**Brushless AC servo motor, 55 mm frame, for driving small tools**

**Who needs it**
- Small machine builders buy our motors from the catalogue. They want one that drives a 6 mm shank tool and plugs into their existing cabinet.
- Others will buy the same motor plain, for an ordinary flange.

**Performance**
- 0.8 N m at stall, 3.3 N m peak, 8,000 rpm top speed
- Tools up to 2 kg, changed with the motor in its holder, with nothing on the turning grip that can catch a finger
- No holding torque needed with power off

**Must fit**
- Flange: IM B5, 55 mm square, four 5.5 mm holes on a 63 mm circle, pilot 40 x 2.5 mm, shaft end 9 x 20 mm
- Tool holder, 16 to 60 mm ahead of the flange face: tapered bore, 25.8 narrowing to 24.25 mm; four guide bores on a 35.5 mm circle, in line with the middles of the flange's sides, 5.1 mm wide to 31 mm, then 4.5 mm to 42 mm
- Amplifier: 325 V link, 180 V between lines, 18 A crest; inputs for a two-pole resolver (7 V, 10 kHz) and a thermal contact
- Cables: M23 plugs, six-pole power and twelve-pole signal, leaving rearward

**Limits**
- With plugs: 340 mm long, 65 mm wide, 105 mm high
- Mass: 2.7 kg
- IP65; still air at 40 °C

**Business**
- 600 a year
- Works cost: €480 at most
- We are a small motor works. Tooling may cost €25,000 in all, and winding has one bench with two people.

---

**What the holder and the tool ask for**

The holder ends 60 mm ahead of the flange, so the tool must be gripped beyond that. A 2 kg tool puts 20 N on the tip, about 80 mm out. Strength is easy (14 MPa in an 11 mm rod overhanging 92.5 mm; 303 stainless yields near 200); whirling at 8,000 rpm is the hard case. The peak torque of 3.3 N m must pass from tool to rotor, and react from housing to holder.

**A standard shaft end with a tool spindle on it**

One long shaft from the rear bearing to the tool would save a joint, but the plain motor needs a 9 x 20 mm shaft end. I keep that and add a separate spindle, with a nose bolted to the flange around it.

The spindle can't simply overhang. Take it as an 11 mm steel rod reaching 92.5 mm from the front bearing: 3EI/L³ is about 545 N/mm, which with 2 kg gives a critical speed near 5,000 rpm. So the nose carries a third bearing, centred 59.5 mm ahead of the flange, which leaves 20 mm of overhang. I estimate the first critical speed at 12,000 rpm.

Three bearings in line would fight each other if all were rigid. The 11 mm stem bends to take up misalignment, and the nose bearing floats against a light wave spring.

**Torque from 180 V**

The drive is direct, since the motor reaches 8,000 rpm itself. It has four poles, twelve slots and six full-pitch coils of 48 turns, two coils a phase. With an estimated 0.65 mWb a pole, the line voltage is 22 V crest per 1,000 rpm, or 176 V at top speed; the amplifier gives 255 V. The torque constant is 0.26 N m/A, so 3.1 A gives 0.8 N m, and 18 A crest (12.7 A rms) gives 3.3 N m.

The core is 60 mm long. A 30 mm core would shorten the motor, but would need twice the current and four times the heat per metre of wire.

Twelve slots and four poles cog. A skewed core would cure that, but would twist the slots and slow the winding bench. I split the magnets into two rows, turned 15° apart, and keep the slots straight. Eight NdFeB arcs sit on a 42CrMo4 sleeve under glass tape, with 0.45 mm of air outside. Brass rings at both ends space the magnets and take the balancing holes.

**Housings and the two dies**

Die-cast housings would use up the tooling money at 600 a year. Apart from the die that presses the end turns to size, only two pieces get dies: the sheets, at 72,000 a year, and the stator housing's extruded section. The housing is 6061 aluminium, bored in one chucking and shrunk 0.09 mm onto the core. A 110 K rise leaves about 0.03 mm of that. With the smallest sheets and largest bore the grip can vanish when hot, so a 3 mm pin also keys the core.

The front shield, rear housing, cover and nose are turned from square 6061 bar and milled. All but the nose are painted; the nose is polished.

**Turning parts and their bearings**

| Piece | Material and process | Deciding point |
|---|---|---|
| Shaft | C45, turned and ground | hardened track for the lip seal |
| Spindle | 303 stainless, turned, journal ground | 6 mm socket, 14 mm deep |
| Head collar | 6061, turned | 17 mm smooth shroud round the tool screws |
| Resolver spacer | 303, turned, one face ground | sets the resolver's station |
| Bearing retainer | S355, laser-cut | clamps the front outer ring |

The front bearing, a 6001, fixes the rotor lengthways. The rear one, a 6900, floats on a spring. It is 22 mm across, so it passes through the 25 mm core bore already fitted to the shaft.

At the joint between shaft and spindle, 3.3 N m makes 892 N at a 3.7 mm radius, where two M4 set screws bear on a flat. In the tool socket it makes 1,100 N at 3 mm, again on two M4 screws. The shaft end's smallest round section, 8.6 mm, sees 26 MPa in torsion; the flat raises that a little.

**Holding on by nose and pins**

The nose's tube tapers from 26 to 23.5 mm and enters the holder with about 0.03 mm of play on diameter. Four hardened 420 stainless pins take the torque, 46 N each if they share it. Four windows near the tip, beyond the holder, let a 2 mm key reach the tool screws. They are 3.5 mm wide, since a fingertip could enter at 7.5 mm. Neither taper nor pins lock the nose lengthways, so a 24 mm circlip sits in a groove just ahead of the holder; the groove leaves 0.9 mm of wall round the bearing's seat. The nose's M5 screws come from behind the flange and are laid into corner pockets from the side.

**Two plugs on one narrow top**

A straight power plug is 69 mm long and would reach at least 124 mm above the motor's underside, past the 105 mm limit. Angled receptacles keep the height at 94.5 mm. Placed in line, the front plug would hit the rear tower, so they stand 13.5 mm to either side of the middle. The price is 0.75 mm between the coupling nuts, which is tight for fingers; a trial must show whether the towers have to move apart.

**Leads and sealing**

Phase leads rise from the rear end turns through a sleeved hole to the power insert. An earth lead starts on the housing inside the receptacle's flange. Resolver and thermostat leads rise to the signal insert. No lead crosses to the rotor.

FKM O-rings seal both end housings, the cover and the receptacles. The lip seal runs at 5 m/s (π x 12 mm x 133 rev/s).

Connectors, resolver, bearings, seals and magnets are bought.

**Assembly and service**

1. Line, wind, varnish and test the core, then drop it into the housing at 200 °C, where the play is about 0.12 mm.
2. Build and balance the magnet rotor, and fit it to the front shield.
3. Hold the rotor between centres and slide the wound housing over it.
4. Add the rear housing and resolver; turn the resolver to zero and clamp it.
5. Fit the receptacles and close the cover.
6. Fix the spindle on the shaft, then fit the nose and plugs. The nose's circlip is packed loose, since it goes on only once the nose is through the holder.

The cover comes off for the resolver. The nose must come off to reach the spindle's hub screws.

**Check against the brief**

| Target | Verdict |
|---|---|
| 0.8 N m stall, 3.3 N m peak | 0.81 and 3.3 N m calculated on an estimated flux, the peak with no margin at 18 A; torque, heating and set-screw grip to be tested; the coils need more turns if torque falls short |
| 8,000 rpm | the winding asks 190 V crest at 3.1 A, of 255 V; running to be tested |
| 2 kg tool | to be tested at speed; my estimate puts its mass at the spindle's tip, and a longer tool lowers the critical speed; whirling could throw it off, so the test must also give a speed limit for each tool length, to be set in the amplifier |
| Tool change in the holder | the 3.5 mm windows let a 2 mm key, 2.3 mm over its corners, reach both screws; to be tried with the motor cooled and in heat-proof gloves |
| Nothing to catch a finger | met by the windows' size: the screws lie 0.5 mm below the collar's surface, but their two 4.5 mm holes pass the windows; behind a slot 7.5 mm wide ISO 13857 asks for 20 mm of distance, behind one of up to 4 mm only 2 mm; the 3.5 mm windows have 11.3 - 8.5 = 2.8 mm down to the collar, whose open end is smooth |
| No holding with power off | met; no brake fitted |
| Flange, pilot, shaft end | 55 mm flange, 5.5 mm holes on 63 mm and 40 x 2.5 mm pilot met; the shaft end is 20 mm long, but ground to 8.99 mm so that the spindle slides on, below the standard j6 (8.998 to 9.007 mm): it must be ground to j6 and the spindle bored to suit |
| Tool holder | fits at nominal size, with about 0.03 mm play on the taper and 0.1 mm on the pins; that is little for turned and polished parts, so to be tested; a nose 60 K hotter than the holder grows 0.035 mm and jams, so the holder's material and temperature must be asked for and the nose turned to suit; the circlip stops the motor backing out of a holder that doesn't clamp, with 0.8 mm of play lengthways: 0.3 mm at the circlip and 0.5 mm at the pins' hexagons |
| Amplifier and cables | M23 plugs with 6 and 12 contacts, leaving rearward, two-pole resolver for 7 V, 10 kHz, and thermal contact met; pin order to be checked against the cabinet's |
| 340 x 65 x 105 mm | met: 303.5 x 55.1 x 94.5 mm |
| 2.7 kg | budget 2.15 kg; the finished pieces may reach 2.35 kg; to be weighed |
| IP65 | to be tested, with cables in the glands |
| 40 °C still air | to be tested |
| €480 works cost | not costed; bar stock, the extrusion and bought connectors serve it |
| €25,000 tooling | not costed; having few dies serves it |
| 600 a year on one winding bench | to be tested; straight slots and six coils serve it |

These weak spots stay open:
- The motor gives 0.8 N m at stall only. At 8,000 rpm I expect about 0.65 N m without a break; buyers must say whether that's enough.
- The winding may then reach 125 to 144 °C, close to the thermostat's 145 °C and past PET's 130 °C: the slot liners and wedges must become aramid, and the torque at speed must drop if the thermostat trips.
- The nose bearing may reach 110 to 120 °C, so it has extra play, FKM seals and high-temperature grease. That burns a hand at a tool change, and the housing is hot too: a label beside the yellow triangle on the housing warns of both in words, and the instructions ask for a cooled motor or heat-proof gloves. The narrow windows let little heat out, so the temperatures, the tool's too, must be measured, and buyers asked if they can wait for cooling.
- If the shrink fit lets go, the core can turn about 1.2° before the key stops it, which upsets the resolver's zero; bore and sheets need closer limits that keep some grip when hot.

**A hot nose with narrow windows**

The model that follows shows the labels without their print. The motor with a nose can't be released before the speed limit for each tool length is measured; both it and the plain motor also wait for their open tests, changes and costings.

design.py (build123d, millimetres) builds the pieces and their assembly, and ends with product, the parts list, where each made piece names the folder of its shop programs. Part 1 of 2:

FILE: design.py
"""Brushless AC servo motor, 55 mm frame, 0.8 N m, 8,000 rpm, with resolver, nose and M23 plugs."""

import math

from build123d import *


# Pieces on the motor axis are drawn along z, x across and y up. A station is a distance along
# that axis from the flange face, positive toward the nose. Turned outlines are (diameter, z, chamfer).

# ---------------------------------------------------------------- frame
FRAME, BODY_R, FLANGE_R = 55, 2, 4
HALF = FRAME / 2
FLANGE_T, SHIELD_L, HOUSING_L, REAR_L = 9, 14, 127, 29
REAR_SEAM = -SHIELD_L - HOUSING_L
POCKET, POCKET_R, POCKET_L = 10, 4.5, 25  # corner pockets for the mounting screws
MOUNT_PCD, MOUNT_HOLE = 63, 5.5  # IM B5 flange, 55 frame
PILOT_D, PILOT_H = 40, 2.5  # IM B5 pilot, j6
LEAD_IN, SEAL_LEAD_IN, EDGE = 0.5, 0.8, 0.3
SLIP, REAR_SLIP = 0.03, 0.05  # play of a spigot, taken off the shaft
SHRINK = 0.09  # of the housing on the core; 0.03 is left at 110 K of rise
RIM_LIMITS = (-0.01, 0.07)  # on the laminations' diameter; the die is cut to size and wears toward the upper limit
SLEEVE_PRESS = 0.03  # sleeve and balance rings are warmed and pressed home against the collar
JOURNAL = 0.01  # m5 in bearings with C3 play
PITCH = {2: 0.4, 2.5: 0.45, 3: 0.5, 4: 0.7, 5: 0.8}
CLEAR_M3 = 3.4
TIE_X, TIE_Y, TIE_L, TIE_GRIP, TIE_HEAD_BORE = 23, 14.5, 25, 7, 6  # screws through the rear housing into the stator housing
SHIELD_SCREW_X, SHIELD_SCREW_L = 23.5, 16  # the same through the front shield, sunk in the flange face
DOWEL_D, DOWEL_L, DOWEL_AT, DOWEL_DEPTH, DOWEL_PLAY = 2, 8, (14.5, -23), 4.5, 0.1  # clocks each shield; shut in by the housing
FRONT_SPIGOT_L, REAR_SPIGOT_L = 6, 7
RING_ID, REAR_RING_ID, RING_CORD, RING_STRETCH, RING_GROOVE, RING_LAND = 46, 42, 1.5, 0.6, 2, 1.4  # spigot O-rings
RING_ROOT, REAR_RING_ROOT = RING_ID + RING_STRETCH, REAR_RING_ID + RING_STRETCH

# ---------------------------------------------------------------- stator
CORE_D, CORE_BORE, SHEET_T, SHEETS = 49, 25, 0.5, 120
CORE_L = SHEETS * SHEET_T
CORE_FRONT = -36
CORE_REAR = CORE_FRONT - CORE_L
CORE_MID = CORE_FRONT - CORE_L / 2
END_ROOM_D, END_ROOM_L = 48, 15.8  # round the rear end turns
CHAMBER_D, EXTRUDED_BORE = 45, 44  # the chamber takes the rear spigot, and its wall keeps the receptacle's holes blind
KEY_D, KEY_L, KEY_AT, KEY_PRESS = 3, 4, -50, 0.02  # a pin under the rating label backs up the shrink fit when the housing is hot
NOTCH_W, NOTCH_FLOOR = KEY_D + 1, HALF - KEY_L  # the pin goes in after the core, and stops flush on the notch's floor
SLOTS, TOOTH_W, SLOT_MOUTH, SLOT_TOP, SLOT_FLOOR = 12, 3, 2, 13.5, 20.2
SLOT_PITCH = 360 / SLOTS
SLOT_FLOOR_R, SLOT_TOP_R = 0.8, 0.3
LINER_T, LINER_PLAY, LINER_CUFF, LINER_BEND_R = 0.25, 0.03, 2, 0.6
LINER_TOP = SLOT_TOP + LINER_T  # its legs run up under the tooth tips
WEDGE_T, WEDGE_BEND_R, WEDGE_LAP, FILM_PLAY = 0.25, 0.3, 2.5, 0.02  # a cap whose legs lie inside the liner's
WEDGE_BASE, WEDGE_END = SLOT_TOP + FILM_PLAY, LINER_TOP + WEDGE_LAP
COIL_TOP = WEDGE_BASE + WEDGE_T + FILM_PLAY
END_TURN, TIER = 14, 7  # how far the end turns stand out, and where the inner tier begins
OUTER_TIER_R, OUTER_TIER_W, KNEE_ARC = 20.35, 2.85, 22  # 32 mm2, of which 48 wires of 0.69 take 70% as squares
TAPE_T, SEPARATOR_T, LACING_T, LACING_W, HITCHES, HITCH_ARC = 0.18, 0.18, 0.12, 1.5, 6, 4
THERMOSTAT = (5, 10, 3.5)

# ---------------------------------------------------------------- rotor
POLES, MAGNET_ROWS, MAGNET_T, MAGNET_ARC, BOND, WRAP_T = 4, 2, 2.5, 75, 0.025, 0.3
MAGNET_L = CORE_L / MAGNET_ROWS
SKEW = SLOT_PITCH / MAGNET_ROWS  # between the rows, against cogging
SLEEVE_D, SLEEVE_BORE = 18.4, 14
MAGNET_R = SLEEVE_D / 2 + BOND
MAGNET_PLAY = 0.1  # at each end of the two rows
SLEEVE_L, SLEEVE_REAR = CORE_L + 2 * MAGNET_PLAY, CORE_REAR - MAGNET_PLAY
BALANCE_D, BALANCE_L, BALANCE_LEAD_IN = 24.3, 5, 1  # the rings stand 0.1 above the wrap, and lead it into the core
FINGER_L, FINGER_ARC = 4, 360 / POLES - MAGNET_ARC - 0.6  # each ring's fingers space one row of magnets
COLLAR_END, SEAT_END = SLEEVE_REAR + SLEEVE_L + BALANCE_L, SLEEVE_REAR - BALANCE_L
FRONT_BEARING, REAR_BEARING = (12, 28, 8, 17.1), (10, 22, 6, 13.8)  # 6001, 6900: bore, outside, width, inner ring
FRONT_SEAT, REAR_SEAT = -9, -132  # stations of the bearings' front faces
COLLAR_D, WAIST_D, REAR_BOSS_D = 16, 13, 28
SHAFT_END_D, SHAFT_END_L = 9, 20  # shaft end of the 55 frame, ground 0.01 under so that the spindle slides on
FLAT_DEPTH, FLAT_FROM, FLAT_TO = 0.8, 4, 18
CENTRE_TAP, CENTRE_TAP_L, CENTRE_D = 3, 7, 3
CENTRE_SEAT_D, CENTRE_ANGLE = 5.3, 60  # cone of DIN 332-D M3, on which the shaft is ground and the rotor is held
RELIEF_W, RELIEF_DEPTH = 1.1, 0.2
SHAFT_CLIP = (11.5, 1.1, 1)  # DIN 471 12: groove diameter, groove width, ring
RETAINER_D, RETAINER_T, RETAINER_PLAY, RETAINER_NIP = 40, 1.9, 0.4, 0.15  # it clamps the front bearing's outer ring, which stands proud by the nip
RETAINER_PCD, RETAINER_SCREW_L, RETAINER_TAP_L, CLEAR_M2_5 = 33.5, 8, 6.8, 2.9
SEAL_D, SEAL_L, SEAL_PRESS, SEAL_LAND_D, SEAL_LAND_L, CLIP_ROOM_D = 22, 5, 0.2, 20, 1.5, 25
REAR_SPRING, SPRING_SQUEEZE = (16.8, 21.6, 0.3, 2.8, 1.6), 0.2  # bore, outside, strip, free and fitted height
NUT_THREAD, NUT_PITCH, NUT_H, THREAD_L = 8, 1, 8, 9.5

# ---------------------------------------------------------------- feedback chamber
RESOLVER_D, RESOLVER_BODY_D, RESOLVER_ROTOR_D, RESOLVER_L, RESOLVER_RIM = 36.83, 34, 20, 16, 4  # size 15 resolver
RESOLVER_FRONT = -141
RESOLVER_REAR = RESOLVER_FRONT - RESOLVER_L
SHAFT_REAR = RESOLVER_REAR - THREAD_L
SPACER_L = REAR_SEAT - REAR_BEARING[2] - RESOLVER_FRONT
WEB_BORE, CAVITY_D, CLEAT_HEEL = 15, 45, 0.3
CAVITY_FLOOR = RESOLVER_FRONT - RESOLVER_RIM + CLEAT_HEEL
CLEAT_R, CLEAT_D, CLEAT_T, CLEAT_TAP_L, CLEAT_ANGLES = 20.2, 6.2, 2, 5, (60, 180, 300)
SENSOR_WAY_D, SENSOR_WAY_R, SENSOR_WAY_ANGLE, SENSOR_LINING_BORE = 6, 17.4, 132, 5  # it passes the thermostat's plug
SENSOR_PLUG, SENSOR_SOCKET, SENSOR_SOCKET_R = (2.2, 3.4, 7), (3.2, 4.4, 7), 13.5  # high, wide, long; behind the resolver, under the cover
COVER_W, COVER_R, COVER_T, COVER_PLAY = 52, 3.4, 2.5, 0.2  # the cover lies flush in its recess
COVER_SPIGOT_L, NUT_ROOM_D = 5, 24
COVER_X, COVER_Y, COVER_TAP_L, SUNK_HEAD_D = 19, 21, 7, 6.72
JACK_X, JACK_Y = 12.5, 23  # two tapped holes outside the O-ring take the cover's own screws, which jack it off the recess's floor

# ---------------------------------------------------------------- nose
PLATE_T, NOSE_TIP, NOSE_ROOT_D, NOSE_TIP_D = 9.5, 80.5, 26, 23.5
NOSE_BORE, NOSE_RECESS = 19, 3
REGISTER_D = PILOT_D + 0.07  # the play is in the nose, since the pilot is a standard face
WINDOWS = 4  # each in line with a guide pin
WINDOW_W, WINDOW_FROM, WINDOW_TO, WINDOW_R = 3.5, 67, 77, 1.3  # wide enough for a 2 mm key, too narrow for a fingertip
TIP_FLAT, TIP_FLAT_W = 11.3, 7.5
NOSE_CLIP, NOSE_CLIP_AT = (22.9, 1.3, 1.2), 60.2  # DIN 471 24, just ahead of the holder
NICK_W, NICK_DEPTH = 2.6, 1.2  # in the tip's rim, midway between the windows
PIN_PCD, PIN_AF, PIN_FOOT = 35.5, 7.938, 6  # 5/16 in hexagon
PIN_STEPS = [(5, 21), (3.5, 25.5), (4.2, 27), (2.5, 31.5)]  # diameter, and the height that it reaches
PIN_THREAD, PIN_STUD, PIN_NECK_D, PIN_NECK_L = 4, 6, 3, 1.3
HUB_D, HUB_FROM, HUB_TO, STEM_D = 18, 2, 25, 11  # spindle
# The nose's bearing floats against a spring. With 2 kg at the tip the first critical speed is 12,000 rpm;
# the slender stem takes up 0.05 of misalignment with about 40 N.
NOSE_BEARING, NOSE_SEAT, SHOULDER_D, SHOULDER_L = (12, 21, 5, 14.9), 57, 14, 2  # 6801, and the station of its rear face
NOSE_SPRING, NOSE_RELIEF_D = (17.8, 20.6, 0.2, 2.8, 1.4), 21.4
HEAD_D, HEAD_BORE, HEAD_PRESS, HEAD_HOLE, SPINDLE_TIP = 17, 11.9, 0.03, 4.5, 79.5  # a smooth collar shrouds the tool screws and shields the bearing
HEAD_FROM = NOSE_SEAT + NOSE_BEARING[2]
SOCKET_D, SOCKET_L = 6, 14  # takes a 6 mm tool shank
SET_SCREW, SET_SCREW_L, HUB_SCREWS = 4, 5, (7.5, 14.5)  # both bear on the shaft's flat
DIMPLE_D, DIMPLE_DEPTH, DIMPLE_POINT = 4, 2.1, 118  # opposite them; it offsets the flat and the screws' sockets
TOOL_SCREWS = [(0, 70), (270, 74)]  # angle and station

# ---------------------------------------------------------------- M23 connectors
POWER_AT, SIGNAL_AT = (-124, 13.5), (-155.5, -13.5)  # station, and offset across
BASE_W, BASE_T, BASE_HOLES = 25, 3, 19.8  # M23 square flange
BASE_TAP_L, BASE_DRILL_L = 3.7, 4.4  # blind and flat-bottomed, since they lie outside the O-ring
BASE_RING_ID, BASE_BORE, SWIVEL_D, SWIVEL_TOP = 18, 16, 20, 12
LEAD_WAY_D, LEAD_WAY_X, LEAD_WAY_FLOOR = 8.4, 10, 16.5
LINING_BORE, LINING_PRESS, LINING_TOP, LINING_L, LINING_MITRE = 7, 0.2, 2, 11, 25  # sleeving in the lead ways
EARTH_X, EARTH_TAP_L, LUG_T, WASHER_T = 18, 6, 0.8, 0.4  # on a bare spot inside the power receptacle's flange
TOWER_D, TOWER_FOOT, TOWER_H, RIB_W, RIB_OUT = 24.5, 5.5, 39.5, 10, 13
LOCK_OUT, LOCK_H, LOCK_R, PIP_D, PIP_H = 14.5, 15.5, 3, 3, 1.5  # the swivel's lock, at the foot of the rib
BULGE_D, BULGE_FROM, BULGE_TO = 24.5, 17, 24  # round the power receptacle's longer neck, from the tower's axis
BARREL_H, NECK_D, STOP_D, STOP_L = 24, 22, 26, 2
POWER_REACH, SIGNAL_REACH = 30, 22  # tower axis to coupling nut
COUPLING_D, COUPLING_L, MOUTH_D, INSERT_D, INSERT_L, CRIMP_L, CONTACT_L = 23, 10, 19.5, 17, 9, 2, 8  # M23 x 1
POWER_NUT, SIGNAL_NUT = (26.5, 26, 17.5), (26, 21.5, 20.5)  # diameter, length, end of the knurl
POWER_GRIP, SIGNAL_GRIP = (24.5, 37, 61), (23.5, 23.5, 29.5)  # diameter, start of the flutes, end
POWER_GLAND, SIGNAL_GLAND = (21, 69, 11), (19.5, 44.5, 8)  # across flats, end, cable bore
KNURLS, FLUTES = 24, 12

# ---------------------------------------------------------------- labels, left blank
LABEL_T = 0.1
RATING_LABEL, RATING_AT = (53, 41), (-70.7, 25.6)  # size; station and height
MARK_LABEL, MARK_AT = (24, 13), (-110, 26.2)
HOT_SIDE, HOT_AT = 28, (-77.4, 1)
KNOCK_D, KNOCK_AT = 16, (-9.1, 1.4)
HEAT_LABEL, HEAT_AT = (40, 20), (-45, 0)  # warns in words of the hot housing and nose


# ================================================================ helpers
def polar(r, angle):
    return r * math.cos(math.radians(angle)), r * math.sin(math.radians(angle))


def corners(x, y):
    return [(x, y), (-x, y), (-x, -y), (x, -y)]


MOUNTS = corners(*polar(MOUNT_PCD / 2, 45))
TIES, SHIELD_SCREWS = corners(TIE_X, TIE_Y), corners(SHIELD_SCREW_X, TIE_Y)
RETAINER_SCREWS = corners(*polar(RETAINER_PCD / 2, 45))
COVER_SCREWS = corners(COVER_X, COVER_Y)
BASE_SCREWS = corners(BASE_HOLES / 2, BASE_HOLES / 2)
WINDOW_ANGLES = [k * 360 / WINDOWS for k in range(WINDOWS)]
NICK_ANGLES = [a + 180 / WINDOWS for a in WINDOW_ANGLES]
PINS = [polar(PIN_PCD / 2, a) for a in WINDOW_ANGLES]
CLEATS = [polar(CLEAT_R, a) for a in CLEAT_ANGLES]
SENSOR_WAY = polar(SENSOR_WAY_R, SENSOR_WAY_ANGLE)
JACK_HOLES = [(JACK_X, JACK_Y), (-JACK_X, -JACK_Y)]
POWER_CONTACTS = [polar(5, 30 + 60 * k) for k in range(6)]
SIGNAL_CONTACTS = [polar(5.8, 90 + 40 * k) for k in range(9)] + [polar(2.2, 90 + 120 * k) for k in range(3)]


def chamfered(outline):
    """A turned outline as (diameter, z), with its chamfers worked in."""
    points = []
    for k, (d, z, *size) in enumerate(outline):
        if not size:
            points.append((d, z))
            continue
        for other in (outline[k - 1], outline[(k + 1) % len(outline)]):
            share = size[0] / math.hypot((other[0] - d) / 2, other[1] - z)
            points.append((d + (other[0] - d) * share, z + (other[1] - z) * share))
    return points


def half_section(outline, plane=Plane.XZ):
    with BuildSketch(plane) as sketch:
        with BuildLine():
            Polyline([(d / 2, z) for d, z in chamfered(outline)], close=True)
        make_face()
    return sketch.sketch


def ring_section(bore, outside, start, end, edge=None):
    broken = (edge,) if edge else ()
    return half_section([(d, z, *broken) for d, z in ((bore, start), (outside, start), (outside, end), (bore, end))])


def square(z, radius, width=FRAME):
    with BuildSketch(Plane.XY.offset(z)) as sketch:
        RectangleRounded(width, width, radius)
    return sketch.sketch


def corner_pockets(z):
    with BuildSketch(Plane.XY.offset(z)) as sketch:
        with Locations(*corners(HALF, HALF)):
            RectangleRounded(2 * POCKET, 2 * POCKET, POCKET_R)
    return sketch.sketch


def point_length(d, angle=140):
    """The height of a drill's point."""
    return d / 2 / math.tan(math.radians(angle / 2))


def drill_depth(size, depth):
    """How deep the full tap drill goes under a thread of that depth."""
    return depth + 2 * PITCH[size]


class BlindHole(BasePartObject):
    """A drilled hole below z = 0 that ends in the drill's point; if tapped, d is the thread's size."""

    def __init__(self, d, depth, tapped=False, angle=140, mode=Mode.SUBTRACT):
        core, full = (d - PITCH[d], drill_depth(d, depth)) if tapped else (d, depth)
        thread = [(d, -depth), (core, -depth)] if tapped else []
        with BuildPart() as hole:
            revolve(half_section([(0, 0), (d, 0), *thread, (core, -full), (0, -full - point_length(core, angle))]), Axis.Z)
        super().__init__(hole.part, mode=mode)


class BaseScrewHole(BasePartObject):
    """A short M2.5 thread below z = 0, over a flat floor."""

    def __init__(self, mode=Mode.SUBTRACT):
        core = 2.5 - PITCH[2.5]
        with BuildPart() as hole:
            revolve(half_section([(0, 0), (2.5, 0), (2.5, -BASE_TAP_L), (core, -BASE_TAP_L), (core, -BASE_DRILL_L), (0, -BASE_DRILL_L)]), Axis.Z)
        super().__init__(hole.part, mode=mode)


def rear_face(z, *places):
    """Places on a face that looks rearward."""
    return [Location((x, y, z), (180, 0, 0)) for x, y in places]


def front_face(z, *places):
    return [Location((x, y, z)) for x, y in places]


def side_face(r, angle, z, across=0):
    """A place at radius r that looks outward, its x along the axis."""
    out = Vector(*polar(1, angle), 0)
    return Plane(out * r + Vector(out.Y, -out.X, 0) * across + Vector(0, 0, z), x_dir=(0, 0, 1), z_dir=out)


def base_screw_places(z, x):
    return [side_face(HALF, 90, z + dz, x + dx) for dx, dz in BASE_SCREWS]


def ring_groove(end, way):
    """The z range of a spigot's O-ring groove; way points from the spigot's end to its shoulder."""
    return sorted((end + way * (RING_LAND + 0.2), end + way * (RING_LAND + 0.2 + RING_GROOVE)))


# ================================================================ housings
SPIGOT_D, REAR_SPIGOT_D = CORE_D - SLIP, CHAMBER_D - REAR_SLIP
FRONT_END = -SHIELD_L - FRONT_SPIGOT_L
BEARING_BACK = FRONT_SEAT - FRONT_BEARING[2]
RETAINER_FLOOR, SHIELD_SCREW_SEAT = BEARING_BACK + RETAINER_NIP, SHIELD_SCREW_L - TIE_GRIP - SHIELD_L
SHIELD_PILOT = [(SEAL_D, PILOT_H), (PILOT_D, PILOT_H, LEAD_IN), (PILOT_D, 0)]
SHIELD_SPIGOT = [(FRONT_BEARING[1], FRONT_END), (SPIGOT_D, FRONT_END, SEAL_LEAD_IN), (SPIGOT_D, -SHIELD_L)]
SHIELD_SEAL_BORE = [(PILOT_D, PILOT_H), (SEAL_D, PILOT_H, SEAL_LEAD_IN), (SEAL_D, -SEAL_L), (SEAL_LAND_D, -SEAL_L)]
SHIELD_BEARING_BORE = [(SPIGOT_D, FRONT_END), (RETAINER_D + RETAINER_PLAY, FRONT_END, EDGE), (RETAINER_D + RETAINER_PLAY, RETAINER_FLOOR),
                       (FRONT_BEARING[1], RETAINER_FLOOR, LEAD_IN), (FRONT_BEARING[1], FRONT_SEAT), (CLIP_ROOM_D, FRONT_SEAT),
                       (CLIP_ROOM_D, -SEAL_L - SEAL_LAND_L), (SEAL_LAND_D, -SEAL_L - SEAL_LAND_L)]


def make_front_shield():
    with BuildPart() as shield:
        extrude(square(0, FLANGE_R), amount=-SHIELD_L)
        extrude(corner_pockets(-FLANGE_T), amount=FLANGE_T - SHIELD_L, mode=Mode.SUBTRACT)
        revolve(half_section([*SHIELD_PILOT, (SEAL_D, 0)]), Axis.Z)
        revolve(half_section([*SHIELD_SPIGOT, (FRONT_BEARING[1], -SHIELD_L)]), Axis.Z)
        bore = chamfered(SHIELD_SEAL_BORE)[1:] + chamfered(SHIELD_BEARING_BORE)[:0:-1]
        revolve(half_section([(0, PILOT_H), *bore, (0, FRONT_END)]), Axis.Z, mode=Mode.SUBTRACT)
        revolve(ring_section(RING_ROOT, CORE_D + 1, *ring_groove(FRONT_END, 1)), Axis.Z, mode=Mode.SUBTRACT)
        with Locations(*MOUNTS):
            Hole(MOUNT_HOLE / 2)
        with Locations(*SHIELD_SCREWS):
            CounterBoreHole(CLEAR_M3 / 2, TIE_HEAD_BORE / 2, -SHIELD_SCREW_SEAT)
        with Locations(*rear_face(RETAINER_FLOOR, *RETAINER_SCREWS)):
            BlindHole(2.5, RETAINER_TAP_L, tapped=True)
        with Locations(*rear_face(-SHIELD_L, DOWEL_AT)):
            BlindHole(DOWEL_D, DOWEL_DEPTH)
    return shield.part


def make_bearing_retainer():
    with BuildPart() as retainer:
        with BuildSketch():
            Circle(RETAINER_D / 2)
            Circle(CLIP_ROOM_D / 2, mode=Mode.SUBTRACT)
            with Locations(*RETAINER_SCREWS):
                Circle(CLEAR_M2_5 / 2, mode=Mode.SUBTRACT)
        extrude(amount=RETAINER_T)
    return retainer.part


# The housing's origin is the middle of its front face.
CORE_STOP = CORE_REAR + SHIELD_L
HOUSING_FRONT_BORE = [(FRAME, 0), (CORE_D, 0, LEAD_IN), (CORE_D, CORE_STOP), (END_ROOM_D, CORE_STOP, 0.15),
                      (END_ROOM_D, CORE_STOP - END_ROOM_L), (CHAMBER_D, CORE_STOP - END_ROOM_L, EDGE), (CHAMBER_D, -HOUSING_L)]
HOUSING_REAR_BORE = [(FRAME, -HOUSING_L), (CHAMBER_D, -HOUSING_L, LEAD_IN), (CHAMBER_D, REAR_SPIGOT_L - HOUSING_L)]
POWER_Z, KEY_Z = POWER_AT[0] + SHIELD_L, KEY_AT + SHIELD_L


def housing_profile():
    """The extruded section."""
    with BuildSketch() as sketch:
        RectangleRounded(FRAME, FRAME, BODY_R)
        Circle(EXTRUDED_BORE / 2, mode=Mode.SUBTRACT)
    return sketch.sketch


def make_stator_housing():
    with BuildPart() as housing:
        extrude(housing_profile(), amount=-HOUSING_L)
        extrude(corner_pockets(0), amount=-POCKET_L, mode=Mode.SUBTRACT)
        bore = chamfered(HOUSING_FRONT_BORE)[1:-1] + chamfered(HOUSING_REAR_BORE)[-2:0:-1]
        revolve(half_section([(0, 0), *bore, (0, -HOUSING_L)]), Axis.Z, mode=Mode.SUBTRACT)
        with Locations(*front_face(0, *SHIELD_SCREWS), *rear_face(-HOUSING_L, *TIES)):
            BlindHole(3, TIE_GRIP + 1, tapped=True)
        with Locations(*front_face(0, DOWEL_AT), *rear_face(-HOUSING_L, DOWEL_AT)):
            BlindHole(DOWEL_D + DOWEL_PLAY, DOWEL_DEPTH)
        with Locations(side_face(HALF, 90, POWER_Z, LEAD_WAY_X)):
            Hole(LEAD_WAY_D / 2, HALF - LEAD_WAY_FLOOR)
        with Locations(*base_screw_places(POWER_Z, POWER_AT[1])):
            BaseScrewHole()
        with Locations(side_face(HALF, 90, POWER_Z, EARTH_X)):
            BlindHole(3, EARTH_TAP_L, tapped=True)
        with Locations(side_face(HALF, 180, KEY_Z)):
            Hole((KEY_D - KEY_PRESS) / 2, KEY_L)
    return housing.part


# The rear housing's origin is the middle of its joint face.
SPRING_FLOOR = REAR_SEAT - REAR_BEARING[2] - REAR_SPRING[4] - REAR_SEAM
SEAT_FLOOR, CLEAT_FLOOR = RESOLVER_FRONT - REAR_SEAM, CAVITY_FLOOR - REAR_SEAM
COVER_FLOOR = COVER_T - REAR_L
BOSS_END = REAR_SEAT + LEAD_IN - REAR_SEAM
TIE_SEAT = TIE_GRIP - TIE_L
SIGNAL_Z = SIGNAL_AT[0] - REAR_SEAM
RESOLVER_SEAT_D = 36.85
REAR_SPIGOT = [(WEB_BORE, BOSS_END), (REAR_BOSS_D, BOSS_END, LEAD_IN), (REAR_BOSS_D, REAR_SPIGOT_L), (REAR_SPIGOT_D, REAR_SPIGOT_L, SEAL_LEAD_IN), (REAR_SPIGOT_D, 0)]
REAR_BEARING_BORE = [(REAR_BOSS_D, BOSS_END), (REAR_BEARING[1] + 0.01, BOSS_END, LEAD_IN), (REAR_BEARING[1] + 0.01, SPRING_FLOOR), (WEB_BORE, SPRING_FLOOR)]
REAR_CAVITY = [(FRAME, -REAR_L), (CAVITY_D + 2 * LEAD_IN, -REAR_L), (CAVITY_D + 2 * LEAD_IN, COVER_FLOOR), (CAVITY_D, COVER_FLOOR + 2 * LEAD_IN),
               (CAVITY_D, CLEAT_FLOOR), (RESOLVER_SEAT_D, CLEAT_FLOOR, EDGE), (RESOLVER_SEAT_D, SEAT_FLOOR), (WEB_BORE, SEAT_FLOOR)]


def make_rear_housing():
    with BuildPart() as rear:
        extrude(square(0, BODY_R), amount=-REAR_L)
        revolve(half_section([*REAR_SPIGOT, (WEB_BORE, 0)]), Axis.Z)
        bore = chamfered(REAR_BEARING_BORE)[1:] + chamfered(REAR_CAVITY)[:0:-1]
        revolve(half_section([(0, BOSS_END), *bore, (0, -REAR_L)]), Axis.Z, mode=Mode.SUBTRACT)
        revolve(ring_section(REAR_RING_ROOT, CHAMBER_D + 1, *ring_groove(REAR_SPIGOT_L, -1)), Axis.Z, mode=Mode.SUBTRACT)
        extrude(square(COVER_FLOOR, COVER_R, COVER_W + 2 * COVER_PLAY), amount=-COVER_T, mode=Mode.SUBTRACT)
        with Locations(*rear_face(COVER_FLOOR, *TIES)):
            CounterBoreHole(CLEAR_M3 / 2, TIE_HEAD_BORE / 2, TIE_SEAT - COVER_FLOOR)
        with Locations(*rear_face(COVER_FLOOR, *COVER_SCREWS)):
            BlindHole(3, COVER_TAP_L, tapped=True)
        with Locations(*rear_face(CLEAT_FLOOR, *CLEATS)):
            BlindHole(2, CLEAT_TAP_L, tapped=True)
        with Locations(SENSOR_WAY):
            Hole(SENSOR_WAY_D / 2)
        with Locations(DOWEL_AT):
            BlindHole(DOWEL_D, DOWEL_DEPTH)
        with Locations(side_face(HALF, 90, SIGNAL_Z, -LEAD_WAY_X)):
            Hole(LEAD_WAY_D / 2, HALF - LEAD_WAY_FLOOR)
        with Locations(*base_screw_places(SIGNAL_Z, SIGNAL_AT[1])):
            BaseScrewHole()
    return rear.part


# The cover's origin is the middle of the face that it seats on.
COVER_SPIGOT = [(NUT_ROOM_D, COVER_SPIGOT_L), (CAVITY_D - SLIP, COVER_SPIGOT_L, SEAL_LEAD_IN), (CAVITY_D - SLIP, 0)]


def make_rear_cover():
    with BuildPart() as cover:
        extrude(square(0, COVER_R, COVER_W), amount=-COVER_T)
        revolve(half_section([*COVER_SPIGOT, (NUT_ROOM_D, 0)]), Axis.Z)
        revolve(ring_section(REAR_RING_ROOT, CAVITY_D + 1, *ring_groove(COVER_SPIGOT_L, -1)), Axis.Z, mode=Mode.SUBTRACT)
        with Locations(*rear_face(-COVER_T, *COVER_SCREWS)):
            CounterSinkHole(CLEAR_M3 / 2, SUNK_HEAD_D / 2, COVER_T, 90)
        with Locations(*JACK_HOLES):
            Hole(3 / 2)
    return cover.part


# ================================================================ nose and spindle
NOSE_TUBE = [(NOSE_BORE, NOSE_TIP), (NOSE_TIP_D, NOSE_TIP, LEAD_IN), (NOSE_ROOT_D, PLATE_T)]
NOSE_FLOOR, NOSE_SEAT_D = HEAD_FROM + NOSE_SPRING[4], NOSE_BEARING[1] + 0.01
NOSE_MOUTH = [(NOSE_TIP_D, NOSE_TIP), (NOSE_BORE, NOSE_TIP, EDGE), (NOSE_BORE, NOSE_FLOOR)]
NOSE_REGISTER = [(FRAME, 0), (REGISTER_D, 0, LEAD_IN), (REGISTER_D, NOSE_RECESS), (NOSE_RELIEF_D, NOSE_RECESS, SEAL_LEAD_IN), (NOSE_RELIEF_D, NOSE_SEAT - 2),
                 (NOSE_SEAT_D, NOSE_SEAT - 1), (NOSE_SEAT_D, NOSE_FLOOR), (NOSE_BORE, NOSE_FLOOR)]


def window_outline(plane):
    """Round at the rear, square at the front."""
    with BuildSketch(plane) as sketch:
        with Locations(((WINDOW_FROM + WINDOW_W / 2 + WINDOW_TO) / 2, 0)):
            Rectangle(WINDOW_TO - WINDOW_FROM - WINDOW_W / 2, WINDOW_W)
        fillet(sketch.vertices().group_by(Axis.X)[-1], WINDOW_R)
        with Locations((WINDOW_FROM + WINDOW_W / 2, 0)):
            Circle(WINDOW_W / 2)
    return sketch.sketch


def make_nose():
    with BuildPart() as nose:
        extrude(square(0, FLANGE_R), amount=PLATE_T)
        revolve(half_section([*NOSE_TUBE, (NOSE_BORE, PLATE_T)]), Axis.Z)
        bore = chamfered(NOSE_REGISTER)[1:] + chamfered(NOSE_MOUTH)[-2:0:-1]
        revolve(half_section([(0, 0), *bore, (0, NOSE_TIP)]), Axis.Z, mode=Mode.SUBTRACT)
        with Locations(*MOUNTS):
            Hole(5 / 2)
        with Locations(*PINS):
            Hole(PIN_THREAD / 2)
        revolve(ring_section(NOSE_CLIP[0], NOSE_ROOT_D + 1, NOSE_CLIP_AT, NOSE_CLIP_AT + NOSE_CLIP[1]), Axis.Z, mode=Mode.SUBTRACT)
        for angle in WINDOW_ANGLES:
            extrude(window_outline(side_face(NOSE_BORE / 2 - 1, angle, 0)), amount=NOSE_ROOT_D / 2, mode=Mode.SUBTRACT)
            with BuildSketch(side_face(TIP_FLAT, angle, NOSE_TIP)):
                Rectangle(2 * (NOSE_TIP - WINDOW_TO + TIP_FLAT_W / 2), TIP_FLAT_W)
            extrude(amount=1, mode=Mode.SUBTRACT)
        with BuildSketch(Plane.XY.offset(NOSE_TIP)):
            with PolarLocations(NOSE_TIP_D / 2, WINDOWS, NICK_ANGLES[0]):
                Rectangle(NOSE_TIP_D / 2, NICK_W)
        extrude(amount=-NICK_DEPTH, mode=Mode.SUBTRACT)
    return nose.part


PIN_CORNERS = PIN_AF / math.cos(math.radians(30))


def pin_shank():
    """The guide pin from its tip down to its hexagon."""
    (body_d, body), (rod_d, rod), (bead_d, bead), (tip_d, tip) = PIN_STEPS
    return [(0, tip), (tip_d, tip, EDGE), (tip_d, bead), (bead_d, bead), (bead_d, rod), (rod_d, rod), (rod_d, body), (body_d, body, EDGE),
            (body_d, PIN_FOOT), (PIN_AF, PIN_FOOT), (PIN_CORNERS + 0.2, PIN_FOOT - 0.4)]


PIN_STUD_END = [(0, -PIN_STUD), (PIN_THREAD, -PIN_STUD, LEAD_IN), (PIN_THREAD, -PIN_NECK_L), (PIN_NECK_D, -PIN_NECK_L), (PIN_NECK_D, 0), (PIN_CORNERS + 0.2, 0)]


def make_guide_pin():
    with BuildPart() as pin:
        revolve(half_section(pin_shank() + PIN_STUD_END[::-1]), Axis.Z)
        with BuildSketch():
            RegularPolygon(PIN_AF / 2, 6, major_radius=False)
        extrude(amount=PIN_STEPS[-1][1], both=True, mode=Mode.INTERSECT)
    return pin.part


TAPER_L = (HUB_D - STEM_D) / 2
SPINDLE_HUB = [(0, HUB_FROM), (HUB_D, HUB_FROM, LEAD_IN), (HUB_D, HUB_TO), (STEM_D, HUB_TO + 3 * TAPER_L)]
NOSE_FIT, HEAD_FIT = NOSE_BEARING[0] + JOURNAL, HEAD_BORE + HEAD_PRESS
NOSE_GROOVE = (NOSE_BEARING[0] - 2 * RELIEF_DEPTH, NOSE_SEAT, RELIEF_W)
SHANK_ROOM_D = SHAFT_END_D - 2
SPINDLE_SEAT = [(HUB_D, HUB_FROM), (SHAFT_END_D, HUB_FROM, LEAD_IN), (SHAFT_END_D, SHAFT_END_L), (SHANK_ROOM_D, SHAFT_END_L)]
SPINDLE_SOCKET = [(HEAD_FIT, SPINDLE_TIP), (SOCKET_D, SPINDLE_TIP, LEAD_IN), (SOCKET_D, SPINDLE_TIP - SOCKET_L)]
DIMPLE_AT = sum(HUB_SCREWS) / 2


def spindle_head(stock=0):
    """From the tip to the stem; stock is left on the ground diameters."""
    return [(0, SPINDLE_TIP), (HEAD_FIT + stock, SPINDLE_TIP, EDGE + stock / 2), (HEAD_FIT + stock, HEAD_FROM), (NOSE_FIT + stock, HEAD_FROM - EDGE),
            (NOSE_FIT + stock, NOSE_SEAT), (SHOULDER_D, NOSE_SEAT), (SHOULDER_D, NOSE_SEAT - SHOULDER_L), (STEM_D, NOSE_SEAT - SHOULDER_L - 1.5 * (SHOULDER_D - STEM_D))]


def make_spindle():
    with BuildPart() as spindle:
        revolve(half_section(SPINDLE_HUB + spindle_head()[::-1]), Axis.Z)
        revolve(ring_section(NOSE_GROOVE[0], SHOULDER_D + 1, NOSE_SEAT, NOSE_SEAT + RELIEF_W), Axis.Z, mode=Mode.SUBTRACT)
        revolve(half_section([(0, HUB_FROM), *chamfered(SPINDLE_SEAT)[1:], (0, SHAFT_END_L)]), Axis.Z, mode=Mode.SUBTRACT)
        with Locations(*rear_face(SHAFT_END_L, (0, 0))):
            BlindHole(SHANK_ROOM_D, 1)
        revolve(half_section([(0, SPINDLE_TIP), *chamfered(SPINDLE_SOCKET)[1:], (0, SPINDLE_TIP - SOCKET_L - point_length(SOCKET_D))]), Axis.Z, mode=Mode.SUBTRACT)
        with Locations(*[side_face(HUB_D / 2, 90, z) for z in HUB_SCREWS]):
            Hole(SET_SCREW / 2, HUB_D / 2 - SHAFT_END_D / 3)
        with Locations(*[side_face(HEAD_FIT / 2, a, z) for a, z in TOOL_SCREWS]):
            Hole(SET_SCREW / 2, HEAD_FIT / 2 - SOCKET_D / 3)
        with Locations(side_face(HUB_D / 2, 270, DIMPLE_AT)):
            BlindHole(DIMPLE_D, DIMPLE_DEPTH, angle=DIMPLE_POINT)
    return spindle.part


# The collar's narrow end bears on the bearing's inner ring alone.
COLLAR_HEEL = [(HEAD_BORE, HEAD_FROM), (SHOULDER_D, HEAD_FROM), (SHOULDER_D, HEAD_FROM + SHOULDER_L), (HEAD_D, HEAD_FROM + SHOULDER_L, EDGE), (HEAD_D, SPINDLE_TIP)]
COLLAR_TIP = [(HEAD_BORE, SPINDLE_TIP), (HEAD_D, SPINDLE_TIP, LEAD_IN), (HEAD_D, HEAD_FROM)]
COLLAR_BORE = [(SHOULDER_D, HEAD_FROM), (HEAD_BORE, HEAD_FROM, EDGE), (HEAD_BORE, SPINDLE_TIP)]


def make_head_collar():
    with BuildPart() as collar:
        revolve(half_section(chamfered(COLLAR_HEEL)[1:-1] + chamfered(COLLAR_TIP)[-2:0:-1] + chamfered(COLLAR_BORE)[:0:-1]), Axis.Z)
        with Locations(*[side_face(HEAD_D / 2, a, z) for a, z in TOOL_SCREWS]):
            Hole(HEAD_HOLE / 2, HEAD_D / 2 - SOCKET_D / 2)
    return collar.part


# ================================================================ rotor
END_FIT, SPACER_BORE = SHAFT_END_D - 0.01, REAR_BEARING[0] + 0.1
FRONT_FIT, REAR_FIT, RESOLVER_FIT = FRONT_BEARING[0] + JOURNAL, REAR_BEARING[0] + JOURNAL, REAR_BEARING[0] - 0.02
SLEEVE_FIT = SLEEVE_BORE + SLEEVE_PRESS
SEAL_TRACK, TRACK_END = FRONT_BEARING[0] - SLIP, FRONT_SEAT + 0.8  # the bearing passes over the lip's track without scoring it
REAR_BACK = REAR_SEAT - REAR_BEARING[2]
THREAD_RELIEF_D, THREAD_RELIEF_W = NUT_THREAD - 1.5 * NUT_PITCH, 2
THREAD_SHOULDER = RESOLVER_REAR + THREAD_RELIEF_W


def shaft_front(stock=0):
    """From the shaft end to the collar; stock is left on the ground diameters."""
    return [(0, SHAFT_END_L), (END_FIT + stock, SHAFT_END_L, LEAD_IN + stock / 2), (END_FIT + stock, 0), (SEAL_TRACK + stock, 0, LEAD_IN + stock / 2),
            (SEAL_TRACK + stock, TRACK_END), (FRONT_FIT + stock, TRACK_END - LEAD_IN), (FRONT_FIT + stock, BEARING_BACK), (COLLAR_D, BEARING_BACK, EDGE), (COLLAR_D, COLLAR_END)]


def shaft_rear(stock=0):
    """From the nut's thread to the collar."""
    return [(0, SHAFT_REAR), (NUT_THREAD, SHAFT_REAR, 0.7), (NUT_THREAD, THREAD_SHOULDER), (RESOLVER_FIT + stock, THREAD_SHOULDER, EDGE + stock / 2),
            (RESOLVER_FIT + stock, REAR_BACK - 1), (REAR_FIT + stock, REAR_BACK - 0.5), (REAR_FIT + stock, REAR_SEAT), (WAIST_D, REAR_SEAT, EDGE),
            (WAIST_D, SEAT_END - 2), (SLEEVE_FIT + stock, SEAT_END + 2 * stock), (SLEEVE_FIT + stock, COLLAR_END), (COLLAR_D, COLLAR_END)]


# Grooves as (root diameter, rear edge, width): grinding reliefs, the circlip's groove, the thread's relief.
FRONT_GROOVES = [(SHAFT_END_D - 2 * RELIEF_DEPTH, 0, RELIEF_W), (SHAFT_CLIP[0], FRONT_SEAT, SHAFT_CLIP[1]), (FRONT_BEARING[0] - 2 * RELIEF_DEPTH, BEARING_BACK, RELIEF_W)]
REAR_GROOVES = [(THREAD_RELIEF_D, THREAD_SHOULDER - THREAD_RELIEF_W, THREAD_RELIEF_W), (REAR_BEARING[0] - 2 * RELIEF_DEPTH, REAR_SEAT - RELIEF_W, RELIEF_W),
                (SLEEVE_BORE - 2 * RELIEF_DEPTH, COLLAR_END - RELIEF_W, RELIEF_W)]
CENTRE_DEPTH, CENTRE_SEAT_DEPTH = point_length(CENTRE_D, CENTRE_ANGLE), point_length(CENTRE_SEAT_D, CENTRE_ANGLE)


def make_shaft():
    with BuildPart() as shaft:
        revolve(half_section(shaft_front()[:-1] + shaft_rear()[::-1]), Axis.Z)
        for root, z, width in FRONT_GROOVES + REAR_GROOVES:
            revolve(ring_section(root, COLLAR_D + 1, z, z + width), Axis.Z, mode=Mode.SUBTRACT)
        with BuildSketch(side_face(SHAFT_END_D / 2 - FLAT_DEPTH, 90, (FLAT_FROM + FLAT_TO) / 2)):
            Rectangle(FLAT_TO - FLAT_FROM, SHAFT_END_D)
        extrude(amount=2 * FLAT_DEPTH, mode=Mode.SUBTRACT)
        with Locations((0, 0, SHAFT_END_L)):
            BlindHole(CENTRE_TAP, CENTRE_TAP_L, tapped=True)
        revolve(half_section([(0, SHAFT_END_L), (CENTRE_SEAT_D, SHAFT_END_L), (0, SHAFT_END_L - CENTRE_SEAT_DEPTH)]), Axis.Z, mode=Mode.SUBTRACT)
        revolve(half_section([(0, SHAFT_REAR), (CENTRE_D, SHAFT_REAR), (0, SHAFT_REAR + CENTRE_DEPTH)]), Axis.Z, mode=Mode.SUBTRACT)
    return shaft.part


def make_rotor_sleeve():
    with BuildPart() as sleeve:
        revolve(ring_section(SLEEVE_BORE, SLEEVE_D, 0, SLEEVE_L, EDGE), Axis.Z)
    return sleeve.part


FINGER_BORE, FINGER_D = SLEEVE_D + 0.1, SLEEVE_D + 2 * MAGNET_T


def make_balance_ring():
    """It bears on the sleeve at z = 0. The holes that are drilled in its back to balance each rotor are left out"""
    with BuildPart() as ring:
        revolve(half_section([(SLEEVE_BORE, 0, EDGE), (BALANCE_D, 0), (BALANCE_D, -BALANCE_L, BALANCE_LEAD_IN), (SLEEVE_BORE, -BALANCE_L, EDGE)]), Axis.Z)
        for k in range(POLES):
            plane = Plane.XZ.rotated((0, 0, k * 360 / POLES - FINGER_ARC / 2))
            revolve(half_section([(FINGER_BORE, 0), (FINGER_D, 0), (FINGER_D, FINGER_L), (FINGER_BORE, FINGER_L, EDGE)], plane), Axis.Z, FINGER_ARC)
    return ring.part


def make_resolver_spacer():
    with BuildPart() as spacer:
        revolve(ring_section(SPACER_BORE, WAIST_D, 0, SPACER_L), Axis.Z)
    return spacer.part


def make_magnet():
    with BuildPart() as magnet:
        revolve(ring_section(2 * MAGNET_R, 2 * (MAGNET_R + MAGNET_T), 0, MAGNET_L, 0.2), Axis.Z, MAGNET_ARC)
    return magnet.part


def make_rotor_wrap():
    inside = MAGNET_R + MAGNET_T + BOND
    with BuildPart() as wrap:
        revolve(ring_section(2 * inside, 2 * (inside + WRAP_T), 0, SLEEVE_L), Axis.Z)
    return wrap.part


# ================================================================ stator
def slot_side(u, inset=0):
    """Half the slot's width at distance u from the axis; the teeth are parallel."""
    half = math.radians(SLOT_PITCH / 2)
    return u * math.tan(half) - (TOOTH_W / 2 + inset) / math.cos(half)


def slot_outline():
    """One slot along +x, as (x, y, corner radius); its mouth reaches into the bore."""
    side = [(CORE_BORE / 2 - 1, SLOT_MOUTH / 2, SLOT_TOP_R), (SLOT_TOP, SLOT_MOUTH / 2, SLOT_TOP_R), (SLOT_TOP, slot_side(SLOT_TOP), SLOT_TOP_R),
            (SLOT_FLOOR, slot_side(SLOT_FLOOR), SLOT_FLOOR_R)]
    return [(x, -y, r) for x, y, r in side] + side[::-1]


def rounded_polygon(outline, plane=Plane.XY):
    with BuildSketch(plane) as sketch:
        Polygon(*[(x, y) for x, y, _ in outline], align=None)
        for x, y, radius in outline:
            if radius:
                fillet(sketch.vertices().sort_by_distance((x, y, 0))[0], radius)
    return sketch.sketch


def slot_filling(inset, top, floor_r, top_r=0, floor=None):
    """What lies inset from the slot's sides and floor, from top outward."""
    floor = floor or SLOT_FLOOR - inset
    side = [(top, slot_side(top, inset), top_r), (floor, slot_side(floor, inset), floor_r)]
    return [(x, -y, r) for x, y, r in side] + side[::-1]


def notch_outline():
    """The way for the key pin, open to the rim at -x."""
    rim = CORE_D / 2 + LEAD_IN
    return [(x - (rim + NOTCH_FLOOR) / 2, y, 0.2) for x, y in corners((rim - NOTCH_FLOOR) / 2, NOTCH_W / 2)]


def make_lamination():
    slot, notch = rounded_polygon(slot_outline()), rounded_polygon(notch_outline())
    with BuildPart() as sheet:
        with BuildSketch():
            Circle((CORE_D + SHRINK) / 2)
            Circle(CORE_BORE / 2, mode=Mode.SUBTRACT)
            with PolarLocations(0, SLOTS):
                add(slot, mode=Mode.SUBTRACT)
            add(notch, mode=Mode.SUBTRACT)
        extrude(amount=SHEET_T)
    return sheet.part


LINER_L = CORE_L + 2 * LINER_CUFF
COIL_INSET = LINER_PLAY + LINER_T + FILM_PLAY


def make_slot_liner():
    with BuildPart() as liner:
        extrude(rounded_polygon(slot_filling(LINER_PLAY, LINER_TOP, LINER_BEND_R + LINER_T)), amount=LINER_L / 2, both=True)
        extrude(rounded_polygon(slot_filling(LINER_PLAY + LINER_T, LINER_TOP - 1, LINER_BEND_R)), amount=LINER_L / 2, both=True, mode=Mode.SUBTRACT)
    return liner.part


def make_slot_wedge():
    """Its back shuts the slot's mouth, and its legs lap the liner's."""
    with BuildPart() as wedge:
        extrude(rounded_polygon(slot_filling(COIL_INSET, WEDGE_BASE, 0, WEDGE_BEND_R + WEDGE_T, WEDGE_END)), amount=LINER_L / 2, both=True)
        extrude(rounded_polygon(slot_filling(COIL_INSET + WEDGE_T, WEDGE_BASE + WEDGE_T, 0, WEDGE_BEND_R, WEDGE_END + 1)), amount=LINER_L / 2, both=True, mode=Mode.SUBTRACT)
    return wedge.part


COIL_SPAN = 360 / POLES
INNER_TIER_R, OUTER_TIER_FOOT, OUTER_TIER_RIM = COIL_TOP + 0.2, LINER_CUFF + EDGE, OUTER_TIER_R + OUTER_TIER_W


def end_turn_section(r0, r1, z0, z1, angle, radius):
    """The bundle's section in the plane through the axis at that angle."""
    with BuildSketch(Plane(origin=(0, 0, 0), x_dir=(*polar(1, angle), 0), z_dir=(*polar(1, angle - 90), 0))) as sketch:
        with Locations(((r0 + r1) / 2, (z0 + z1) / 2)):
            RectangleRounded(r1 - r0, abs(z1 - z0), radius)
    return sketch.sketch


def coil_sides(reach):
    capped = COIL_INSET + WEDGE_T + FILM_PLAY
    flank = [(u, slot_side(u, inset), LINER_BEND_R) for u, inset in ((COIL_TOP, capped), (WEDGE_END + 0.2, capped), (WEDGE_END + 1, COIL_INSET), (SLOT_FLOOR - COIL_INSET, COIL_INSET))]
    side = rounded_polygon([(x, -y, r) for x, y, r in flank] + flank[::-1])
    with BuildPart() as sides:
        with BuildSketch():
            with PolarLocations(0, 2, -COIL_SPAN / 2, 2 * COIL_SPAN):
                add(side)
        extrude(amount=CORE_L / 2 + reach, both=True)
        fillet(sides.edges().group_by(Axis.Z)[0] + sides.edges().group_by(Axis.Z)[-1], LEAD_IN)
    return sides.part


def make_inner_coil():
    """48 turns whose ends run straight out of the slots and cross over the outer coils."""
    with BuildPart() as coil:
        add(coil_sides(END_TURN - 0.2))
        for way in (1, -1):
            section = end_turn_section(INNER_TIER_R, SLOT_FLOOR - COIL_INSET - 0.2, way * (CORE_L / 2 + TIER), way * (CORE_L / 2 + END_TURN), -COIL_SPAN / 2, 1.5)
            revolve(section, Axis.Z, COIL_SPAN)
    return coil.part


def make_outer_coil():
    """48 turns whose ends are laid back over the yoke."""
    low, span = CORE_L / 2 + OUTER_TIER_FOOT, COIL_SPAN + KNEE_ARC + 1
    with BuildPart() as coil:
        add(coil_sides(TIER - EDGE))
        for way in (1, -1):
            revolve(end_turn_section(OUTER_TIER_R, OUTER_TIER_RIM, way * low, way * (CORE_L / 2 + END_TURN), -span / 2, 1), Axis.Z, span)
            for side in (COIL_SPAN / 2, -COIL_SPAN / 2):
                knee = end_turn_section(WEDGE_END + 0.4, OUTER_TIER_RIM - 0.5, way * (low + 0.1), way * (CORE_L / 2 + TIER - EDGE - 0.1), side - KNEE_ARC / 2, 0.8)
                revolve(knee, Axis.Z, KNEE_ARC)
    return coil.part

def make_phase_separator():
    """A collar between the two tiers, above z = 0 at the core. Its tongues go down behind the inner coils' sides, and its flaps lie on the outer coils' knees."""
    outside, shelf = 2 * (OUTER_TIER_R - FILM_PLAY), TIER - FILM_PLAY
    bore, tongue = outside - 2 * SEPARATOR_T, COIL_SPAN - KNEE_ARC - 4
    with BuildPart() as separator:
        revolve(ring_section(bore, outside, shelf - SEPARATOR_T, END_TURN), Axis.Z)
        for k in range(3):
            revolve(ring_section(bore, outside, OUTER_TIER_FOOT, shelf).rotate(Axis.Z, 120 * k - tongue / 2), Axis.Z, tongue)
            revolve(ring_section(2 * INNER_TIER_R, outside, shelf - SEPARATOR_T, shelf).rotate(Axis.Z, 120 * k + tongue / 2 + 1), Axis.Z, 120 - tongue - 2)
    return separator.part


def make_lacing():
    """A hitch binds both tiers over each tooth where they cross, and the cord runs on round the outside."""
    def loop(out):
        inner, outer, foot, top = 2 * (INNER_TIER_R - out), 2 * (OUTER_TIER_RIM + out), OUTER_TIER_FOOT - out, END_TURN + out
        return [(inner, top, 0.4), (inner, TIER - EDGE - out), (2 * (OUTER_TIER_R - LEAD_IN - out), foot), (outer, foot, 0.4), (outer, top, 0.4)]

    hitch = half_section(loop(FILM_PLAY + LACING_T)) - half_section(loop(FILM_PLAY))
    run = ring_section(2 * (OUTER_TIER_RIM + 2 * FILM_PLAY), 2 * (OUTER_TIER_RIM + LACING_T), TIER, TIER + LACING_W)
    with BuildPart() as lacing:
        revolve(run, Axis.Z)
        for k in range(HITCHES):
            revolve(hitch.rotate(Axis.Z, (k + 0.5) * 360 / HITCHES - HITCH_ARC / 2), Axis.Z, HITCH_ARC)
    return lacing.part


def make_end_turn_tape():
    """Insulates the laced end turns from the housing."""
    inside = OUTER_TIER_RIM + LACING_T + 2 * FILM_PLAY
    with BuildPart() as tape:
        revolve(ring_section(2 * inside, 2 * (inside + TAPE_T), 0, END_TURN), Axis.Z)
    return tape.part


def make_lead_sleeve():
    """Lines a lead way; its lower end is mitred to the chamber's wall, and is longer toward +y."""
    with BuildPart() as sleeve:
        revolve(ring_section(LINING_BORE, LEAD_WAY_D + LINING_PRESS, -2 * LINING_L, 0), Axis.Z)
        split(bisect_by=Plane(origin=(0, 0, -LINING_L), z_dir=(0, *polar(1, 90 - LINING_MITRE))))
    return sleeve.part


def make_sensor_sleeve():
    with BuildPart() as sleeve:
        revolve(ring_section(SENSOR_LINING_BORE, SENSOR_WAY_D + LINING_PRESS, SEAT_FLOOR + EDGE, REAR_SPIGOT_L + 1), Axis.Z)
    return sleeve.part


def make_thermostat():
    with BuildPart() as switch:
        with BuildSketch():
            SlotOverall(THERMOSTAT[1], THERMOSTAT[0], rotation=90)
        extrude(amount=-THERMOSTAT[2])
        fillet(switch.edges().group_by(Axis.Z)[0], 1)
    return switch.part


# Plug and socket lie along x, with the socket's middle at the origin; the plug comes from -x.
PLUG_DEPTH, PLUG_KEY = 4, 0.8


def plug_section(play=0):
    """One corner is cut off as a key."""
    with BuildSketch(Plane.YZ) as sketch:
        Rectangle(SENSOR_PLUG[0] + play, SENSOR_PLUG[1] + play)
        chamfer(sketch.vertices().group_by(Axis.X)[-1].sort_by(Axis.Y)[-1], PLUG_KEY)
    return sketch.sketch


def make_thermostat_plug():
    with BuildPart() as plug:
        extrude(plug_section().moved(Location((PLUG_DEPTH - SENSOR_SOCKET[2] / 2, 0, 0))), amount=-SENSOR_PLUG[2])
    return plug.part


def make_thermostat_socket():
    with BuildPart() as socket:
        Box(SENSOR_SOCKET[2], *SENSOR_SOCKET[:2])
        extrude(plug_section(0.05).moved(Location((-SENSOR_SOCKET[2] / 2, 0, 0))), amount=PLUG_DEPTH, mode=Mode.SUBTRACT)
    return socket.part


# ================================================================ labels
def hot_outline():
    """A triangle that points to the rear."""
    return [(*polar(HOT_SIDE / math.sqrt(3), 60 + 120 * k), 1.5) for k in range(3)]


def label_outline(size):
    return [(x, y, 0.5) for x, y in corners(size[0] / 2, size[1] / 2)]


def make_rating_label():
    with BuildPart() as label:
        extrude(rounded_polygon(label_outline(RATING_LABEL)), amount=LABEL_T)
    return label.part


def make_mark_label():
    with BuildPart() as label:
        extrude(rounded_polygon(label_outline(MARK_LABEL)), amount=LABEL_T)
    return label.part


def make_hot_label():
    with BuildPart() as label:
        extrude(rounded_polygon(hot_outline()), amount=LABEL_T)
    return label.part


def make_heat_label():
    with BuildPart() as label:
        extrude(rounded_polygon(label_outline(HEAT_LABEL)), amount=LABEL_T)
    return label.part


def make_knock_label():
    with BuildPart() as label:
        with BuildSketch():
            Circle(KNOCK_D / 2)
        extrude(amount=LABEL_T)
    return label.part


# ================================================================ bought parts
def ball_track(bearing, play=0):
    """The ring that the balls sweep."""
    bore, outside, width, _ = bearing
    with BuildPart() as track:
        with Locations((0, 0, width / 2)):
            Torus((bore + outside) / 4, (outside - bore) * 0.14 + play)
    return track.part


def make_inner_ring(bearing):
    bore, _, width, shoulder = bearing
    with BuildPart() as ring:
        revolve(ring_section(bore, shoulder, 0, width, EDGE), Axis.Z)
        add(ball_track(bearing, 0.03), mode=Mode.SUBTRACT)
    return ring.part


def make_outer_ring(bearing):
    """The outer ring with its balls and shields."""
    _, outside, width, shoulder = bearing
    with BuildPart() as ring:
        revolve(ring_section(shoulder + 0.6, outside, 0, width, EDGE), Axis.Z)
        add(ball_track(bearing))
    return ring.part


def make_circlip(groove, width, lug):
    """DIN 471."""
    seat = groove[0] / 2
    with BuildPart() as clip:
        with BuildSketch():
            with Locations((0, -width / 4)):
                Circle(seat + width * 0.75)
            eyes = [polar(seat + lug / 2, 90 + side * math.degrees((lug / 2 + 0.6) / (seat + lug / 2))) for side in (1, -1)]
            with Locations(*eyes):
                Circle(lug / 2 + 0.1)
                Circle(lug / 4, mode=Mode.SUBTRACT)
            Circle(seat, mode=Mode.SUBTRACT)
            Rectangle(1.4, 2 * seat + 2 * lug, align=(Align.CENTER, Align.MIN), mode=Mode.SUBTRACT)
        extrude(amount=groove[2])
    return clip.part


def make_wave_spring(sizes):
    """Three waves, at their fitted height and a little into the bearing and the floor that they press on."""
    bore, outside, strip, _, room = sizes
    rise, steps = room + SPRING_SQUEEZE - strip, 8
    with BuildPart() as wave:
        sections = []
        for k in range(steps + 1):
            z = rise * (1 - math.cos(2 * math.pi * k / steps)) / 2
            sections.append(end_turn_section(bore / 2, outside / 2, z, z + strip, 120 * k / steps, 0.05))
        loft(sections, ruled=True)
    with BuildPart() as spring:
        with PolarLocations(0, 3):
            add(wave.part)
    return spring.part


def make_lip_seal():
    """Open toward z = 0."""
    lip, rim = FRONT_BEARING[0] - 0.2, SEAL_D + SEAL_PRESS
    with BuildPart() as seal:
        revolve(half_section([(rim, 0, EDGE), (rim, SEAL_L, EDGE), (lip + 1.4, SEAL_L), (lip + 1.4, SEAL_L - 2), (lip, 1.5), (lip + 1.4, 0.6), (lip + 3.4, 0.6),
                              (lip + 3.4, SEAL_L - 1.3), (SEAL_D - 2.6, SEAL_L - 1.3), (SEAL_D - 2.6, 0)]), Axis.Z)
    return seal.part


def make_o_ring(bore):
    with BuildPart() as ring:
        Torus((bore + RING_CORD) / 2, RING_CORD / 2)
    return ring.part


def make_resolver_stator():
    bore = RESOLVER_ROTOR_D + 0.6
    with BuildPart() as stator:
        revolve(half_section([(bore, 0), (RESOLVER_D, 0, EDGE), (RESOLVER_D, -RESOLVER_RIM), (RESOLVER_BODY_D, -RESOLVER_RIM),
                              (RESOLVER_BODY_D, -RESOLVER_L, LEAD_IN), (bore, -RESOLVER_L)]), Axis.Z)
    return stator.part
